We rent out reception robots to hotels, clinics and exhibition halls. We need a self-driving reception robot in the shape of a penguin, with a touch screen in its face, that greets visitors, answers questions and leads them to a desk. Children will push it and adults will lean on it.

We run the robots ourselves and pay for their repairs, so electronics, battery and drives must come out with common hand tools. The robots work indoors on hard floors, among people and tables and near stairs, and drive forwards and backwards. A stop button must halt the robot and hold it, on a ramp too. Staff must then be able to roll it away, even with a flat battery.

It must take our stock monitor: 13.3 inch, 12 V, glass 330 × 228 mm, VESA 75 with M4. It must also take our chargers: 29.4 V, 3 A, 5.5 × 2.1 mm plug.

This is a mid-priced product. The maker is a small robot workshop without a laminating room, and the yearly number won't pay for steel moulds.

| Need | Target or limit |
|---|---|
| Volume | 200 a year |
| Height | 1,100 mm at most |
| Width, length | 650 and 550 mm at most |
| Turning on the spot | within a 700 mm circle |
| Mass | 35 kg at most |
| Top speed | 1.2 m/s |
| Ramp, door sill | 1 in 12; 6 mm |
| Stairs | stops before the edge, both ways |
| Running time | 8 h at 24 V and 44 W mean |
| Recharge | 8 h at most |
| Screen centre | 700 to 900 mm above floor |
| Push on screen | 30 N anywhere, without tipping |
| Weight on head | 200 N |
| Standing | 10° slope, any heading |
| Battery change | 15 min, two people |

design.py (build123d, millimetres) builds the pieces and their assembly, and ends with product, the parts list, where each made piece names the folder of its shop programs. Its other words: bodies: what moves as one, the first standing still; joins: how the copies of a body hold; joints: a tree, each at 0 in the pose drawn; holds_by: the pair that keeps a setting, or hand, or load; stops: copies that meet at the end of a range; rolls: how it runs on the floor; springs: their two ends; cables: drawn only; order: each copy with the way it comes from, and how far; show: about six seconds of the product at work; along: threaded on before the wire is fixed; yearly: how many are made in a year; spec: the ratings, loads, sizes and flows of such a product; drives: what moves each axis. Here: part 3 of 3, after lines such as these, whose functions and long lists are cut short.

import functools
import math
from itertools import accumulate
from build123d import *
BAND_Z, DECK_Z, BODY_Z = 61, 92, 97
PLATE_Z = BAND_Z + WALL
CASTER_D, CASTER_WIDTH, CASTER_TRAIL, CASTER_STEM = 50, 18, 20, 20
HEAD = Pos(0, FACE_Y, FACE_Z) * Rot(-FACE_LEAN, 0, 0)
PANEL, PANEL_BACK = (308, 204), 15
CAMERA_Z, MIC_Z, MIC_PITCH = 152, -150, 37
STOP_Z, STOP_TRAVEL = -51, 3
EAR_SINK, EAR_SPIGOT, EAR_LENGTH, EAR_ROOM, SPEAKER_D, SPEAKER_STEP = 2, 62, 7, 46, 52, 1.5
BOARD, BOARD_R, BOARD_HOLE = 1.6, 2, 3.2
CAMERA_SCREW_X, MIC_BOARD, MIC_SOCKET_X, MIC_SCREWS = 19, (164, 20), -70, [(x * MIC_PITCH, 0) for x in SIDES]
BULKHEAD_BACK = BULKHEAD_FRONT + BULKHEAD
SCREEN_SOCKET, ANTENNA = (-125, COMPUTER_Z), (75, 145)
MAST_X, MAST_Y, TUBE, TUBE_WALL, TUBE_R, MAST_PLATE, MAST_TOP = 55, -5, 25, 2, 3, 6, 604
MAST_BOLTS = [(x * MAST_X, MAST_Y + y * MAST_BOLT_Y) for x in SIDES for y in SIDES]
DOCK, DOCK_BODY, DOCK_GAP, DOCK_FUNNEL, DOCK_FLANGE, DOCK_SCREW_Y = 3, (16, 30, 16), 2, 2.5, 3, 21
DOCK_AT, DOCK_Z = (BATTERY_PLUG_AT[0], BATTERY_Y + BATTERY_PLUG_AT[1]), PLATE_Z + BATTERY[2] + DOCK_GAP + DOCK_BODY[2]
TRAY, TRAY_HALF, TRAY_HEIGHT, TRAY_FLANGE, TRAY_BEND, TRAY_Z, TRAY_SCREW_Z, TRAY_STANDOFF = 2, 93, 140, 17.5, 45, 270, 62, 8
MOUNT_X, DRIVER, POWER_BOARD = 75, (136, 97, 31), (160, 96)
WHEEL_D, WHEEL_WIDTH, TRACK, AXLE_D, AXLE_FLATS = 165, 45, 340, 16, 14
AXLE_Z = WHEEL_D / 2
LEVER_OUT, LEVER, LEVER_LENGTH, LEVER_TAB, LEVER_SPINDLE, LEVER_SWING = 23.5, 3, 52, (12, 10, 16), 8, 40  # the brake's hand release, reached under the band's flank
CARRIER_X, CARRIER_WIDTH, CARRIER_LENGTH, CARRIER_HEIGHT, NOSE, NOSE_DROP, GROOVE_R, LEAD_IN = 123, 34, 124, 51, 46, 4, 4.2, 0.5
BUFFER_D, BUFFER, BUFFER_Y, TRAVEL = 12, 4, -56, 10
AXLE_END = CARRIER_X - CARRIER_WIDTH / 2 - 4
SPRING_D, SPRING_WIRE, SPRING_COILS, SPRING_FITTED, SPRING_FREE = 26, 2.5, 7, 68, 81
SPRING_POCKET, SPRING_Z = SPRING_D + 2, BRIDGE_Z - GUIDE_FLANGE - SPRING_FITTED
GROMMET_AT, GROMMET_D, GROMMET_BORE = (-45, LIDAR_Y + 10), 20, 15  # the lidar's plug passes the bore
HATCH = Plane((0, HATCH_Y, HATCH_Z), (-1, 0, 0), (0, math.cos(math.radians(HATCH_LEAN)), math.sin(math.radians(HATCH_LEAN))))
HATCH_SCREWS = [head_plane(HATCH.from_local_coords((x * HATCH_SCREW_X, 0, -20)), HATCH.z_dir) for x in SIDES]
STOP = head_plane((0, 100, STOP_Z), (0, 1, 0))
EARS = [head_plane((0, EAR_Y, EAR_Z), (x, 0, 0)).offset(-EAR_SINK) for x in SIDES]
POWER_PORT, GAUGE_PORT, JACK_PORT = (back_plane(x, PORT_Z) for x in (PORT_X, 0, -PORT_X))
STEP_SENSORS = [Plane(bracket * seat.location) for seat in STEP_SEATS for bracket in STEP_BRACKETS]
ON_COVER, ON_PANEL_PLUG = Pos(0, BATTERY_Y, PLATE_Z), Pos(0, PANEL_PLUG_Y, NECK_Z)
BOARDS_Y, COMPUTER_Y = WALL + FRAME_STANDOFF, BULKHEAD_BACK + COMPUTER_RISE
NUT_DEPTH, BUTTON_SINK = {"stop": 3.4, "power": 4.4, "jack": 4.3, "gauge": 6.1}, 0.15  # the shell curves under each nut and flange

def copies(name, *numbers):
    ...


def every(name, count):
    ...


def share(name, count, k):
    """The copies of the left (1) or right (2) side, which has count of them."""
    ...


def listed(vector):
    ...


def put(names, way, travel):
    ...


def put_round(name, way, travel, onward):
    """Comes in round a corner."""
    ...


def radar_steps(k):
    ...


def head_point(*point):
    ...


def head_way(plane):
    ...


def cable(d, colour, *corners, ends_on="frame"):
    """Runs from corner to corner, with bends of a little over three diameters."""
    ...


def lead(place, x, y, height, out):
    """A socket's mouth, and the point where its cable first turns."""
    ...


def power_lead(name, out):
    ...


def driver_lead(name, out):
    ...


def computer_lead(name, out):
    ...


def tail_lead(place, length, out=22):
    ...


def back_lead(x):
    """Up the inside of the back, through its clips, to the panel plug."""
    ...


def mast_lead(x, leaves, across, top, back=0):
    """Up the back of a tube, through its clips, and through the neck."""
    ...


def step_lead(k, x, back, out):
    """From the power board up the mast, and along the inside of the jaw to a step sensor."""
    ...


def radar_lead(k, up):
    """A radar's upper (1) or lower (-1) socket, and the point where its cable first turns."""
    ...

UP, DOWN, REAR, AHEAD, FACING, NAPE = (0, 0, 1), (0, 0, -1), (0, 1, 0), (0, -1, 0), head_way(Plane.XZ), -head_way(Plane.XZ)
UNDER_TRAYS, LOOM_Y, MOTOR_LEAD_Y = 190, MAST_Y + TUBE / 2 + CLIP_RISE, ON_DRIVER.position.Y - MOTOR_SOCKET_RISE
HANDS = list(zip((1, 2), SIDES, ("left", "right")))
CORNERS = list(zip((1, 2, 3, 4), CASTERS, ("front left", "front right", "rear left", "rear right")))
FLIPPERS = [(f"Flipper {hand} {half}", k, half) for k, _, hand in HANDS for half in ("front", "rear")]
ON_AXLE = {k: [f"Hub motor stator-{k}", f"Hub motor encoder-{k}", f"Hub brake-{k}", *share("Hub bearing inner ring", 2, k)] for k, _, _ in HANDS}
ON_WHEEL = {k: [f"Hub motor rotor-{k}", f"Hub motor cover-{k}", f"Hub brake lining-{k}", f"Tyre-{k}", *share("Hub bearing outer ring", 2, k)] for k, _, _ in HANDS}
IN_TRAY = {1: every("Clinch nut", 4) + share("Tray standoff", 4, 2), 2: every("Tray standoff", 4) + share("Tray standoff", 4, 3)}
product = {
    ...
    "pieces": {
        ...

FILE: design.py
        **{name: {"bought": size} for size, names in {
            "ISO7380 M3x6": ["Lidar screw", "Sensor screw", "Power board screw", "Radar screw", "Computer screw", "Face board screw"],
            "ISO7380 M3x8": ["Plate screw", "Socket screw"], "ISO7380 M3x12": ["Bracket screw"],
            "ISO7380 M4x8": ["Band screw", "Driver screw", "Screen screw"], "ISO7380 M4x10": ["Face screw"], "ISO7380 M4x12": ["Tray screw", "Dock screw"], "ISO7380 M4x16": ["Bearing screw"],
            "ISO7380 M5x8": ["Cover screw"], "ISO7380 M5x12": ["Strap screw", "Head screw"], "ISO7380 M5x16": ["Guide screw"],
            "ISO7380 M6x12": ["Body screw"], "ISO7380 M6x16": ["Neck screw", "Deck screw", "Shaft screw", "Bridge screw"], "ISO7089 M6": ["Deck washer"],
            "ISO4762 M5x20": ["Clamp screw"], "ISO4762 M8x25": ["Mast bolt"], "ISO10642 M3x8": ["Hatch screw"], "ISO2338 6x20": ["Head peg"],
            "ISO7045 M2x10": ["Gauge screw"], "ISO10511 M2": ["Gauge nut"], "ISO7040 M5": ["Strap nut"], "ISO7040 M8": ["Mast nut"],
            "ISO7040 M10": ["Caster nut"], "ISO4035 M12x1": ["Jack nut"], "CLINCH M4": ["Clinch nut"], "STANDOFF M3x8": ["Tray standoff"], "STANDOFF M3x5": ["Frame standoff"],
            "STANDOFF M3x12": ["Plate post"], "STANDOFF M4x8": ["Face spigot"], "INSERT M3x4": ["Hatch insert"], "INSERT M5x8": ["Head insert"],
            "FOOT 12x4": ["Buffer"]}.items() for name in names},
    },
    "bodies": {
        "frame": ["Base plate-1"],
        **{f"{hand} carrier": [f"Wheel carrier-{k}", *share("Linear bearing", 2, k), *share("Bearing screw", 4, k), f"Axle clamp-{k}", *share("Clamp screw", 4, k), *ON_AXLE[k]]
           for k, _, hand in HANDS},
        **{f"{hand} wheel": ON_WHEEL[k] for k, _, hand in HANDS},
        **{f"{hand} brake lever": [f"Hub brake lever-{k}"] for k, _, hand in HANDS},
        **{f"{corner} fork": [f"Caster fork-{k}"] for k, _, corner in CORNERS},
        **{f"{corner} caster wheel": [f"Caster wheel-{k}"] for k, _, corner in CORNERS},
        "stop cap": ["Stop cap-1"],
    },
    "joins": [
        *[[f"Mast tube-{k}", plate, "weld"] for k in (1, 2) for plate in (f"Mast foot-{k}", "Mast top-1")],  # MAG fillet welds
        *[[fitting, seat, "press"] for fittings, seat in ((IN_TRAY[1], "Electronics tray-1"), (IN_TRAY[2], "Electronics tray-2"),
                                                          (every("Frame standoff", 4) + every("Plate post", 4), "Screen frame-1"), (every("Face spigot", 4), "Screen plate-1"))
          for fitting in fittings],
        *[[nut, f"Mast tube-{k}", "crimp"] for k, numbers in ((1, (1, 2, 7, 8, 9, 10)), (2, (3, 4, 5, 6))) for nut in copies("Rivet nut", *numbers)],  # set by a rivet tool
        *[[insert, seat, "press"] for inserts, seat in ((every("Hatch insert", 2), "Hatch seat-1"), (every("Head insert", 4), "Bulkhead-1"))
          for insert in inserts],  # knurled, and melted in
        ["Battery-1", "Battery cover-1", "rests"],  # the strap's pad presses it down, and strap and bay shut it in
        ["Battery fuse-1", "Battery-1", "press"],  # the holder's spring contacts grip its blades
        *[[half, other, "glue"] for half in ("Body front-1", "Body rear-1") for other in ("Deck-1", "Neck ring-1", *every("Seam rib", 2))],  # glue fills the seam too
        *[[f"{name}-1", other, "glue"] for name, k, half in FLIPPERS for other in (f"Body {half}-1", f"Seam rib-{k}")],
        *[[piece, "Head shell-1", "glue"] for piece in ("Bulkhead-1", "Hatch seat-1", *every("Ear grille", 2))],
        *[[piece, "Face shell-1", "glue"] for piece in ("Screen frame-1", *every("Port rim", 5))],
        *[[f"{piece}-{k}", f"{seat}-{k}", "glue"] for k in (1, 2) for piece, seat in (("Speaker", "Ear grille"), ("Buffer", "Spring guide"))],  # a speaker's bead of silicone can be cut
        *[[piece, seat, "glue"] for pieces, seat in ((every("Antenna", 2) + every("Head peg", 2), "Bulkhead-1"), (every("Microphone seal", 4), "Microphone board-1"),
                                                     (copies("Buffer", 3, 4), "Base plate-1"), (["Battery pad-1"], "Battery strap-1"),
                                                     (copies("Cable clip", 1, 5, 6), "Mast tube-1"), (copies("Cable clip", 2, 3, 4), "Mast tube-2"),
                                                     (copies("Cable clip", 7, 8), "Body rear-1"), (["Screen gasket-1"], "Screen frame-1")) for piece in pieces],
    ],
    "joints": [
        *[{"name": f"{hand} suspension", "type": "slide", "on": "frame", "moves": f"{hand} carrier", "at": [x * CARRIER_X, 0, AXLE_Z], "axis": [0, 0, 1],
           "range": [-TRAVEL, TRAVEL], "holds_by": "load"} for _, x, hand in HANDS],  # the spring presses the tyre on the floor; it drops only where that dips
        *[{"name": f"{hand} drive", "type": "hinge", "on": f"{hand} carrier", "moves": f"{hand} wheel", "at": [x * TRACK / 2, 0, AXLE_Z], "axis": [1, 0, 0]} for _, x, hand in HANDS],
        *[{"name": f"{hand} brake release", "type": "hinge", "on": f"{hand} carrier", "moves": f"{hand} brake lever", "at": [x * TRACK / 2, 0, AXLE_Z], "axis": [x, 0, 0],
           "range": [0, LEVER_SWING], "holds_by": [f"Hub motor stator-{k}", f"Hub brake lever-{k}"]} for k, x, hand in HANDS],
        *[{"name": f"{corner} swivel", "type": "hinge", "on": "frame", "moves": f"{corner} fork", "at": [x, y, BAND_Z], "axis": [0, 0, 1]} for _, (x, y), corner in CORNERS],
        *[{"name": f"{corner} caster", "type": "hinge", "on": f"{corner} fork", "moves": f"{corner} caster wheel", "at": [x, y - CASTER_TRAIL, CASTER_D / 2], "axis": [1, 0, 0]}
          for _, (x, y), corner in CORNERS],
        {"name": "stop", "type": "slide", "on": "frame", "moves": "stop cap", "at": listed(head_point(*STOP.origin)), "axis": listed(-head_way(STOP)),
         "range": [0, STOP_TRAVEL], "holds_by": ["Stop switch-1", "Stop cap-1"]},
    ],
    "stops": [{"joint": f"{hand} suspension", "at": end, "between": [f"Wheel carrier-{k}", f"Buffer-{buffer}"]} for k, _, hand in HANDS for end, buffer in ((TRAVEL, k), (-TRAVEL, k + 2))],
    "springs": [{"copy": f"Suspension spring-{k}", "from": [f"{hand} carrier", [x * CARRIER_X, 0, SPRING_Z]], "to": ["frame", [x * CARRIER_X, 0, SPRING_Z + SPRING_FITTED]]}
                for k, x, hand in HANDS],
    "drives": [{"joint": f"{hand} drive", "by": [f"Hub motor stator-{k}", f"Hub motor rotor-{k}"], "rated": 3, "peak": 8, "speed": 834, "brake": True}
               for k, _, hand in HANDS],
    "rolls": {"along": list(AHEAD), "wheels": [[f"{hand} drive", f"Tyre-{k}"] for k, _, hand in HANDS] + [[f"{corner} caster", f"Caster wheel-{k}"] for k, _, corner in CORNERS]},

    # Rails. Battery 24 V 19.2 Ah, through the 20 A fuse on the pack, which comes out with the battery cover, and the dock's socket, to the power board:
    #   24 V 16 A peak, through the motor relay, to the driver, and from it 12 A peak in each hub motor's phases; Hall sensors, encoder, brake and its lever's switch share the motor's cable
    #   24 V 2.6 A, through a self-resetting 4 A fuse, the panel lead and the power button, to the converters, the gauge and the stop button
    #   24 V 0.6 A, through the stop button, to three switches of the motion controller: precharge, relay coil, and the driver's enable input with its two brake outputs (0.25 A each, in the bus lead)
    #   12 V 2.3 A to the computer (head loom, with the serial line, which also loads the controller's firmware); it feeds screen, camera, microphones and speakers
    #   5 V 1.1 A to the motion controller, the lidar, the four step sensors and the four radars (CAN); the controller commands the driver over RS485
    #   29.4 V 3 A from the charging jack, through the panel lead, a self-resetting 5 A fuse and a diode, to the battery
    # One contact of the stop button takes the supply from all three switches, so the relay opens and both brakes close; the other tells the controller. A reset of the controller opens them too.
    # Their return runs through the jack's switch contact and the panel lead, so a charger's plug holds them open whatever the controller does; it reads that line as well.
    # To start, the controller sees that the driver's supply is down behind the open relay, precharges it through 22 ohm for 0.3 s at most, closes the relay, and then enables the driver.
    # A diode across the relay leads braking current back to the battery. A step beam that jumps by 40 or is 150 too long, a lost echo, a knock at the inertial sensor or a rise in motor current stops the drives.
    # Each lead has a keyed plug at its board, and only like sensors share a kind. The head's leads part at computer, stop switch and step sensors, through the hatch.
    "cables": [
        cable(6, "red", (*DOCK_AT, DOCK_Z + 2 * DOCK), (*DOCK_AT, power_lead("battery", 42)[0].Z), *power_lead("battery", 42)[::-1]),
        cable(6, "red", *power_lead("driver", 34), (30, 50, UNDER_TRAYS), (30, -82, UNDER_TRAYS), *driver_lead("supply", 62)[::-1]),
        cable(3, "grey", *power_lead("bus", 24), (6, 40, UNDER_TRAYS), (6, -72, UNDER_TRAYS), *driver_lead("bus", 52)[::-1]),
        *[cable(7, "black", *[(x * MAST_X, MOTOR_LEAD_Y, z) for z in (TRAY_Z - DRIVER[1] / 2 - 7, 160)], (x * 80, -50, 110), (x * 80, 0, AXLE_Z), (x * (AXLE_END + 10), 0, AXLE_Z),
                ends_on=f"{hand} carrier") for _, x, hand in HANDS],
        cable(3, "grey", *power_lead("lidar", 24), (-9, 40, UNDER_TRAYS), (-9, GROMMET_AT[1], UNDER_TRAYS), (*GROMMET_AT, 130), (*GROMMET_AT, PLATE_Z - 13),
              (-23, GROMMET_AT[1], PLATE_Z - 13)),
        *[cable(3, "grey", *step_lead(k, x, back, out)) for k, x, back, out in ((1, 1, -4, 62), (2, -1, -4, 62), (3, 1, 4, 70), (4, -1, 4, 44))],
        *[cable(3, "black", *power_lead(f"{hand} radars", 30), radar_lead(rear, -1)[1] + Vector(0, 37), *radar_lead(rear, -1)[::-1]) for hand, rear in (("left", 4), ("right", 3))],
        *[cable(3, "black", *radar_lead(rear, 1), *radar_lead(front, 1)[::-1]) for rear, front in ((4, 1), (3, 2))],
        cable(6, "black", *power_lead("panel", 52), *mast_lead(MAST_X + 2, 535, (12, 5), 660), *lead(ON_PANEL_PLUG, 0, 0, 7, 46)[::-1]),
        cable(4, "black", *tail_lead(POWER_PORT.location, 28 + BUTTON_SINK)[::-1], *back_lead(4)),
        cable(3, "grey", *tail_lead(GAUGE_PORT.location, 17)[::-1], *back_lead(0)),
        cable(4, "red", *tail_lead(JACK_PORT.location, 20)[::-1], *back_lead(-4)),
        cable(7, "black", *power_lead("head", 52), *mast_lead(2 - MAST_X, 525, (-7, -3), 670), *computer_lead("loom", 40)),
        cable(4, "yellow", *power_lead("stop", 30), *mast_lead(-4 - MAST_X, 540, (-10, 9), 680), *tail_lead(HEAD * STOP.location, 38)),
        cable(5, "black", *[head_point(SCREEN_SOCKET[0], y, SCREEN_SOCKET[1]) for y in (PANEL_BACK + 7, 65)], *computer_lead("screen", 30)),
        cable(3, "black", *[head_point(0, y, CAMERA_Z) for y in (BOARDS_Y + BOARD + 5, 58)], *computer_lead("camera", 23)),
        cable(3, "grey", *[head_point(MIC_SOCKET_X, y, MIC_Z) for y in (BOARDS_Y + BOARD + 6, 40)], head_point(MIC_SOCKET_X, 58, -30), *computer_lead("microphones", 23)),
        *[cable(2.5, "red", *tail_lead(HEAD * ear.location, SPEAKER_STEP + 24)[::-1], *computer_lead(f"{hand} speaker", 40)) for ear, (_, _, hand) in zip(EARS, HANDS)],
        *[cable(1.2, "black", *[head_point(x * ANTENNA[0], y, ANTENNA[1]) for y in (BULKHEAD_BACK + 2.5, 52)], *computer_lead(f"{hand} antenna", 17)) for _, x, hand in HANDS],
    ],
    "order": [
        {"put": ["Base plate-1"]}, put("Grommet-1", UP, 20), put(copies("Buffer", 3, 4), UP, 20),
        put("Lidar-1", DOWN, 30), put(every("Lidar screw", 2), DOWN, 40),
        put(every("Guide shaft", 4), UP, 20), put(every("Shaft screw", 4), DOWN, 30),
        *[step for k, _, hand in HANDS for step in (
            {"group": f"{hand} carrier", "steps": [{"put": [f"Wheel carrier-{k}"]}, put(share("Linear bearing", 2, k), UP, 60), put(share("Bearing screw", 4, k), UP, 30)]},
            put(f"@{hand} carrier", UP, 120), put(f"Suspension spring-{k}", UP, 80),
            {"group": f"{hand} bridge", "steps": [
                {"put": [f"Spring guide-{k}"]}, put(f"Buffer-{k}", DOWN, 20), put(f"Spring bridge-{k}", UP, 20), put(f"Guide screw-{k}", UP, 30)]},
            put(f"@{hand} bridge", UP, 80), put(share("Bridge screw", 2, k), UP, 30))],
        put("Base band-1", DOWN, 100), put(every("Band screw", 6), DOWN, 20),
        *[put(names, DOWN, travel) for k, _, _ in HANDS for names, travel in (
            ([*ON_AXLE[k], *ON_WHEEL[k], f"Hub brake lever-{k}"], 150), (f"Axle clamp-{k}", 90), (share("Clamp screw", 4, k), 90))],
        *[put(copies("Caster stem", k) + copies("Caster fork", k) + copies("Caster wheel", k), DOWN, 40) for k, _, _ in CORNERS], put(every("Caster nut", 4), UP, 40),
        {"group": "mast", "steps": [
            {"put": ["Mast top-1"]}, put(every("Mast tube", 2), DOWN, 20), put(every("Mast foot", 2), DOWN, 20), put("Neck grommet-1", UP, 20), put(every("Neck post", 4), UP, 20),
            put(every("Rivet nut", 4) + every("Cable clip", 2), AHEAD, 30), put(copies("Rivet nut", *range(5, 11)) + copies("Cable clip", 3, 4, 5, 6), REAR, 30)]},
        put("@mast", UP, 130), *[put_round(f"Mast bolt-{k}", UP, 50, (0, y - MAST_Y, 0)) for k, (_, y) in enumerate(MAST_BOLTS, 1)], put(every("Mast nut", 4), DOWN, 30),
        {"group": "dock", "steps": [{"put": ["Dock bracket-1"]}, put("Battery socket-1", DOWN, 20), put(every("Socket screw", 2), DOWN, 30)]},
        put("@dock", REAR, 40), put(every("Dock screw", 2), REAR, 120),
        *[step for k, way, fittings, unit, screws in (
            (1, AHEAD, every("Clinch nut", 4), "Motor driver-1", every("Driver screw", 4)), (2, REAR, every("Tray standoff", 4), "Power board-1", every("Power board screw", 4)))
          for step in ({"group": f"tray {k}", "steps": [{"put": [f"Electronics tray-{k}"]}, put(fittings, -Vector(way), 30), *radar_steps(2 * k - 1), *radar_steps(2 * k),
                                                        put(unit, way, 30), put(screws, way, 50)]},
                       put(f"@tray {k}", way, 60), put(share("Tray screw", 4, k), way, 50))],
        {"group": "body", "steps": [
            {"put": ["Deck-1"]}, put(every("Deck washer", 6), UP, 20), put(every("Deck screw", 6), UP, 20), put(every("Post washer", 6), DOWN, 20), put(every("Deck post", 6), DOWN, 20),
            put(every("Seam rib", 2), UP, 20), put("Body front-1", AHEAD, 260),
            {"group": "ring", "steps": [{"put": ["Neck ring-1"]}, put("Panel plug-1", UP, 30), put("Plug nut-1", DOWN, 30)]}, put("@ring", REAR, 100),
            {"group": "back", "steps": [
                {"put": ["Body rear-1"]}, put("Power button-1", POWER_PORT.z_dir, 40), put_round("Panel nut-1", -POWER_PORT.z_dir, 30, AHEAD), put("Charging jack-1", JACK_PORT.z_dir, 40),
                put_round("Jack nut-1", -JACK_PORT.z_dir, 30, AHEAD), put("Battery gauge-1", GAUGE_PORT.z_dir, 40), put(every("Gauge screw", 2), GAUGE_PORT.z_dir, 20),
                *[put_round(nut, -GAUGE_PORT.z_dir, 30, AHEAD) for nut in every("Gauge nut", 2)], put(copies("Cable clip", 7, 8), AHEAD, 180)]}, put("@back", REAR, 260),
            *[put(f"{name}-1", AHEAD if half == "front" else REAR, 220) for name, _, half in FLIPPERS]]},
        put("@body", UP, 600), put(every("Body screw", 6), DOWN, 30),
        put("Neck bracket-1", UP, 30), put(every("Neck screw", 4), UP, 30),
        {"group": "head", "steps": [
            {"put": ["Head shell-1"]},
            {"group": "seat", "steps": [{"put": ["Hatch seat-1"]}, *[put(f"Hatch insert-{k}", head_way(screw), 20) for k, screw in enumerate(HATCH_SCREWS, 1)]]},
            put("@seat", FACING, 260), put(["Stop switch-1", "Stop cap-1"], head_way(STOP), 40), put("Panel nut-2", -head_way(STOP), 40),
            *[step for k, ear in enumerate(EARS, 1) for step in (put(f"Ear grille-{k}", head_way(ear), 20), put(f"Speaker-{k}", -head_way(ear), 30))],
            {"group": "bulkhead", "steps": [
                {"put": ["Bulkhead-1"]}, put(every("Head insert", 4) + every("Head peg", 2) + every("Antenna", 2) + every("Computer spacer", 4), NAPE, 30),
                *[step for k, _, hand in HANDS for step in (
                    {"group": f"{hand} step sensors", "steps": [{"put": [f"Sensor bracket-{k}"]}, *[
                        put(names, -head_way(STEP_SENSORS[n - 1]), 20) for n in (k, k + 2) for names in (f"Step sensor-{n}", share("Sensor screw", 2, n))]]},
                    put(f"@{hand} step sensors", NAPE, 30))],
                put(every("Bracket screw", 4), FACING, 30)]},
            put("@bulkhead", FACING, 140), put("Computer-1", NAPE, 240), put(every("Computer screw", 4), NAPE, 30),
            {"group": "face", "steps": [
                {"put": ["Face shell-1"]}, put(every("Port rim", 5), FACING, 20),
                {"group": "screen frame", "steps": [{"put": ["Screen frame-1"]}, put(every("Frame standoff", 4) + every("Plate post", 4), FACING, 20)]}, put("@screen frame", NAPE, 30),
                put("Screen gasket-1", FACING, 20), put("Screen-1", FACING, 40),
                {"group": "screen plate", "steps": [{"put": ["Screen plate-1"]}, put(every("Face spigot", 4), FACING, 20)]}, put("@screen plate", NAPE, 30),
                put(every("Plate screw", 4) + every("Screen screw", 4), NAPE, 20), put("Camera-1", NAPE, 30),
                {"group": "microphones", "steps": [{"put": ["Microphone board-1"]}, put(every("Microphone seal", 4), FACING, 20)]}, put("@microphones", NAPE, 30),
                put(every("Face board screw", 4), NAPE, 20)]},
            put("@face", FACING, 60), put(every("Face screw", 4), NAPE, 30)]},
        put("@head", UP, 320), put(every("Head screw", 4), NAPE, 30),
        put("Hatch-1", head_way(HATCH), 40), *[put(f"Hatch screw-{k}", head_way(screw), 20) for k, screw in enumerate(HATCH_SCREWS, 1)],
        {"group": "battery", "steps": [
            {"put": ["Battery cover-1"]}, put("Battery-1", UP, 20), put("Battery fuse-1", UP, 20),
            {"group": "strap", "steps": [{"put": ["Battery strap-1"]}, put("Battery pad-1", DOWN, 120)]},
            put("@strap", UP, 130), put(every("Strap screw", 2), DOWN, 20), put(every("Strap nut", 2), UP, 130)]},
        put("@battery", DOWN, 190), put(every("Cover screw", 4), DOWN, 30),
    ],
    "show": [
        {"move": {f"{corner} swivel": 180 for _, _, corner in CORNERS}, "seconds": 0.8},
        {"move": {"roll": 700}, "seconds": 2}, {"light": True, "seconds": 0.8},
        {"move": {f"{corner} swivel": 0 for _, _, corner in CORNERS}, "seconds": 0.8},
        {"move": {"roll": 0}, "seconds": 2}, {"move": {"stop": STOP_TRAVEL}, "seconds": 0.4},
    ],
    "spec": {"grams": 31900,
             "size": [572, 474, 980], "volts": 24, "watts": 44, "run_hours": 8, "mates": [["Screen-1", "VESA 75"]],
             "loads": [{"on": "Screen-1", "newtons": 30, "way": listed(NAPE)}, {"on": "Head shell-1", "newtons": 200, "way": list(DOWN)},  # a finger, and a visitor who leans on it
                       *[{"joint": f"{hand} drive", "newton_metres": 8} for _, _, hand in HANDS]]},
}
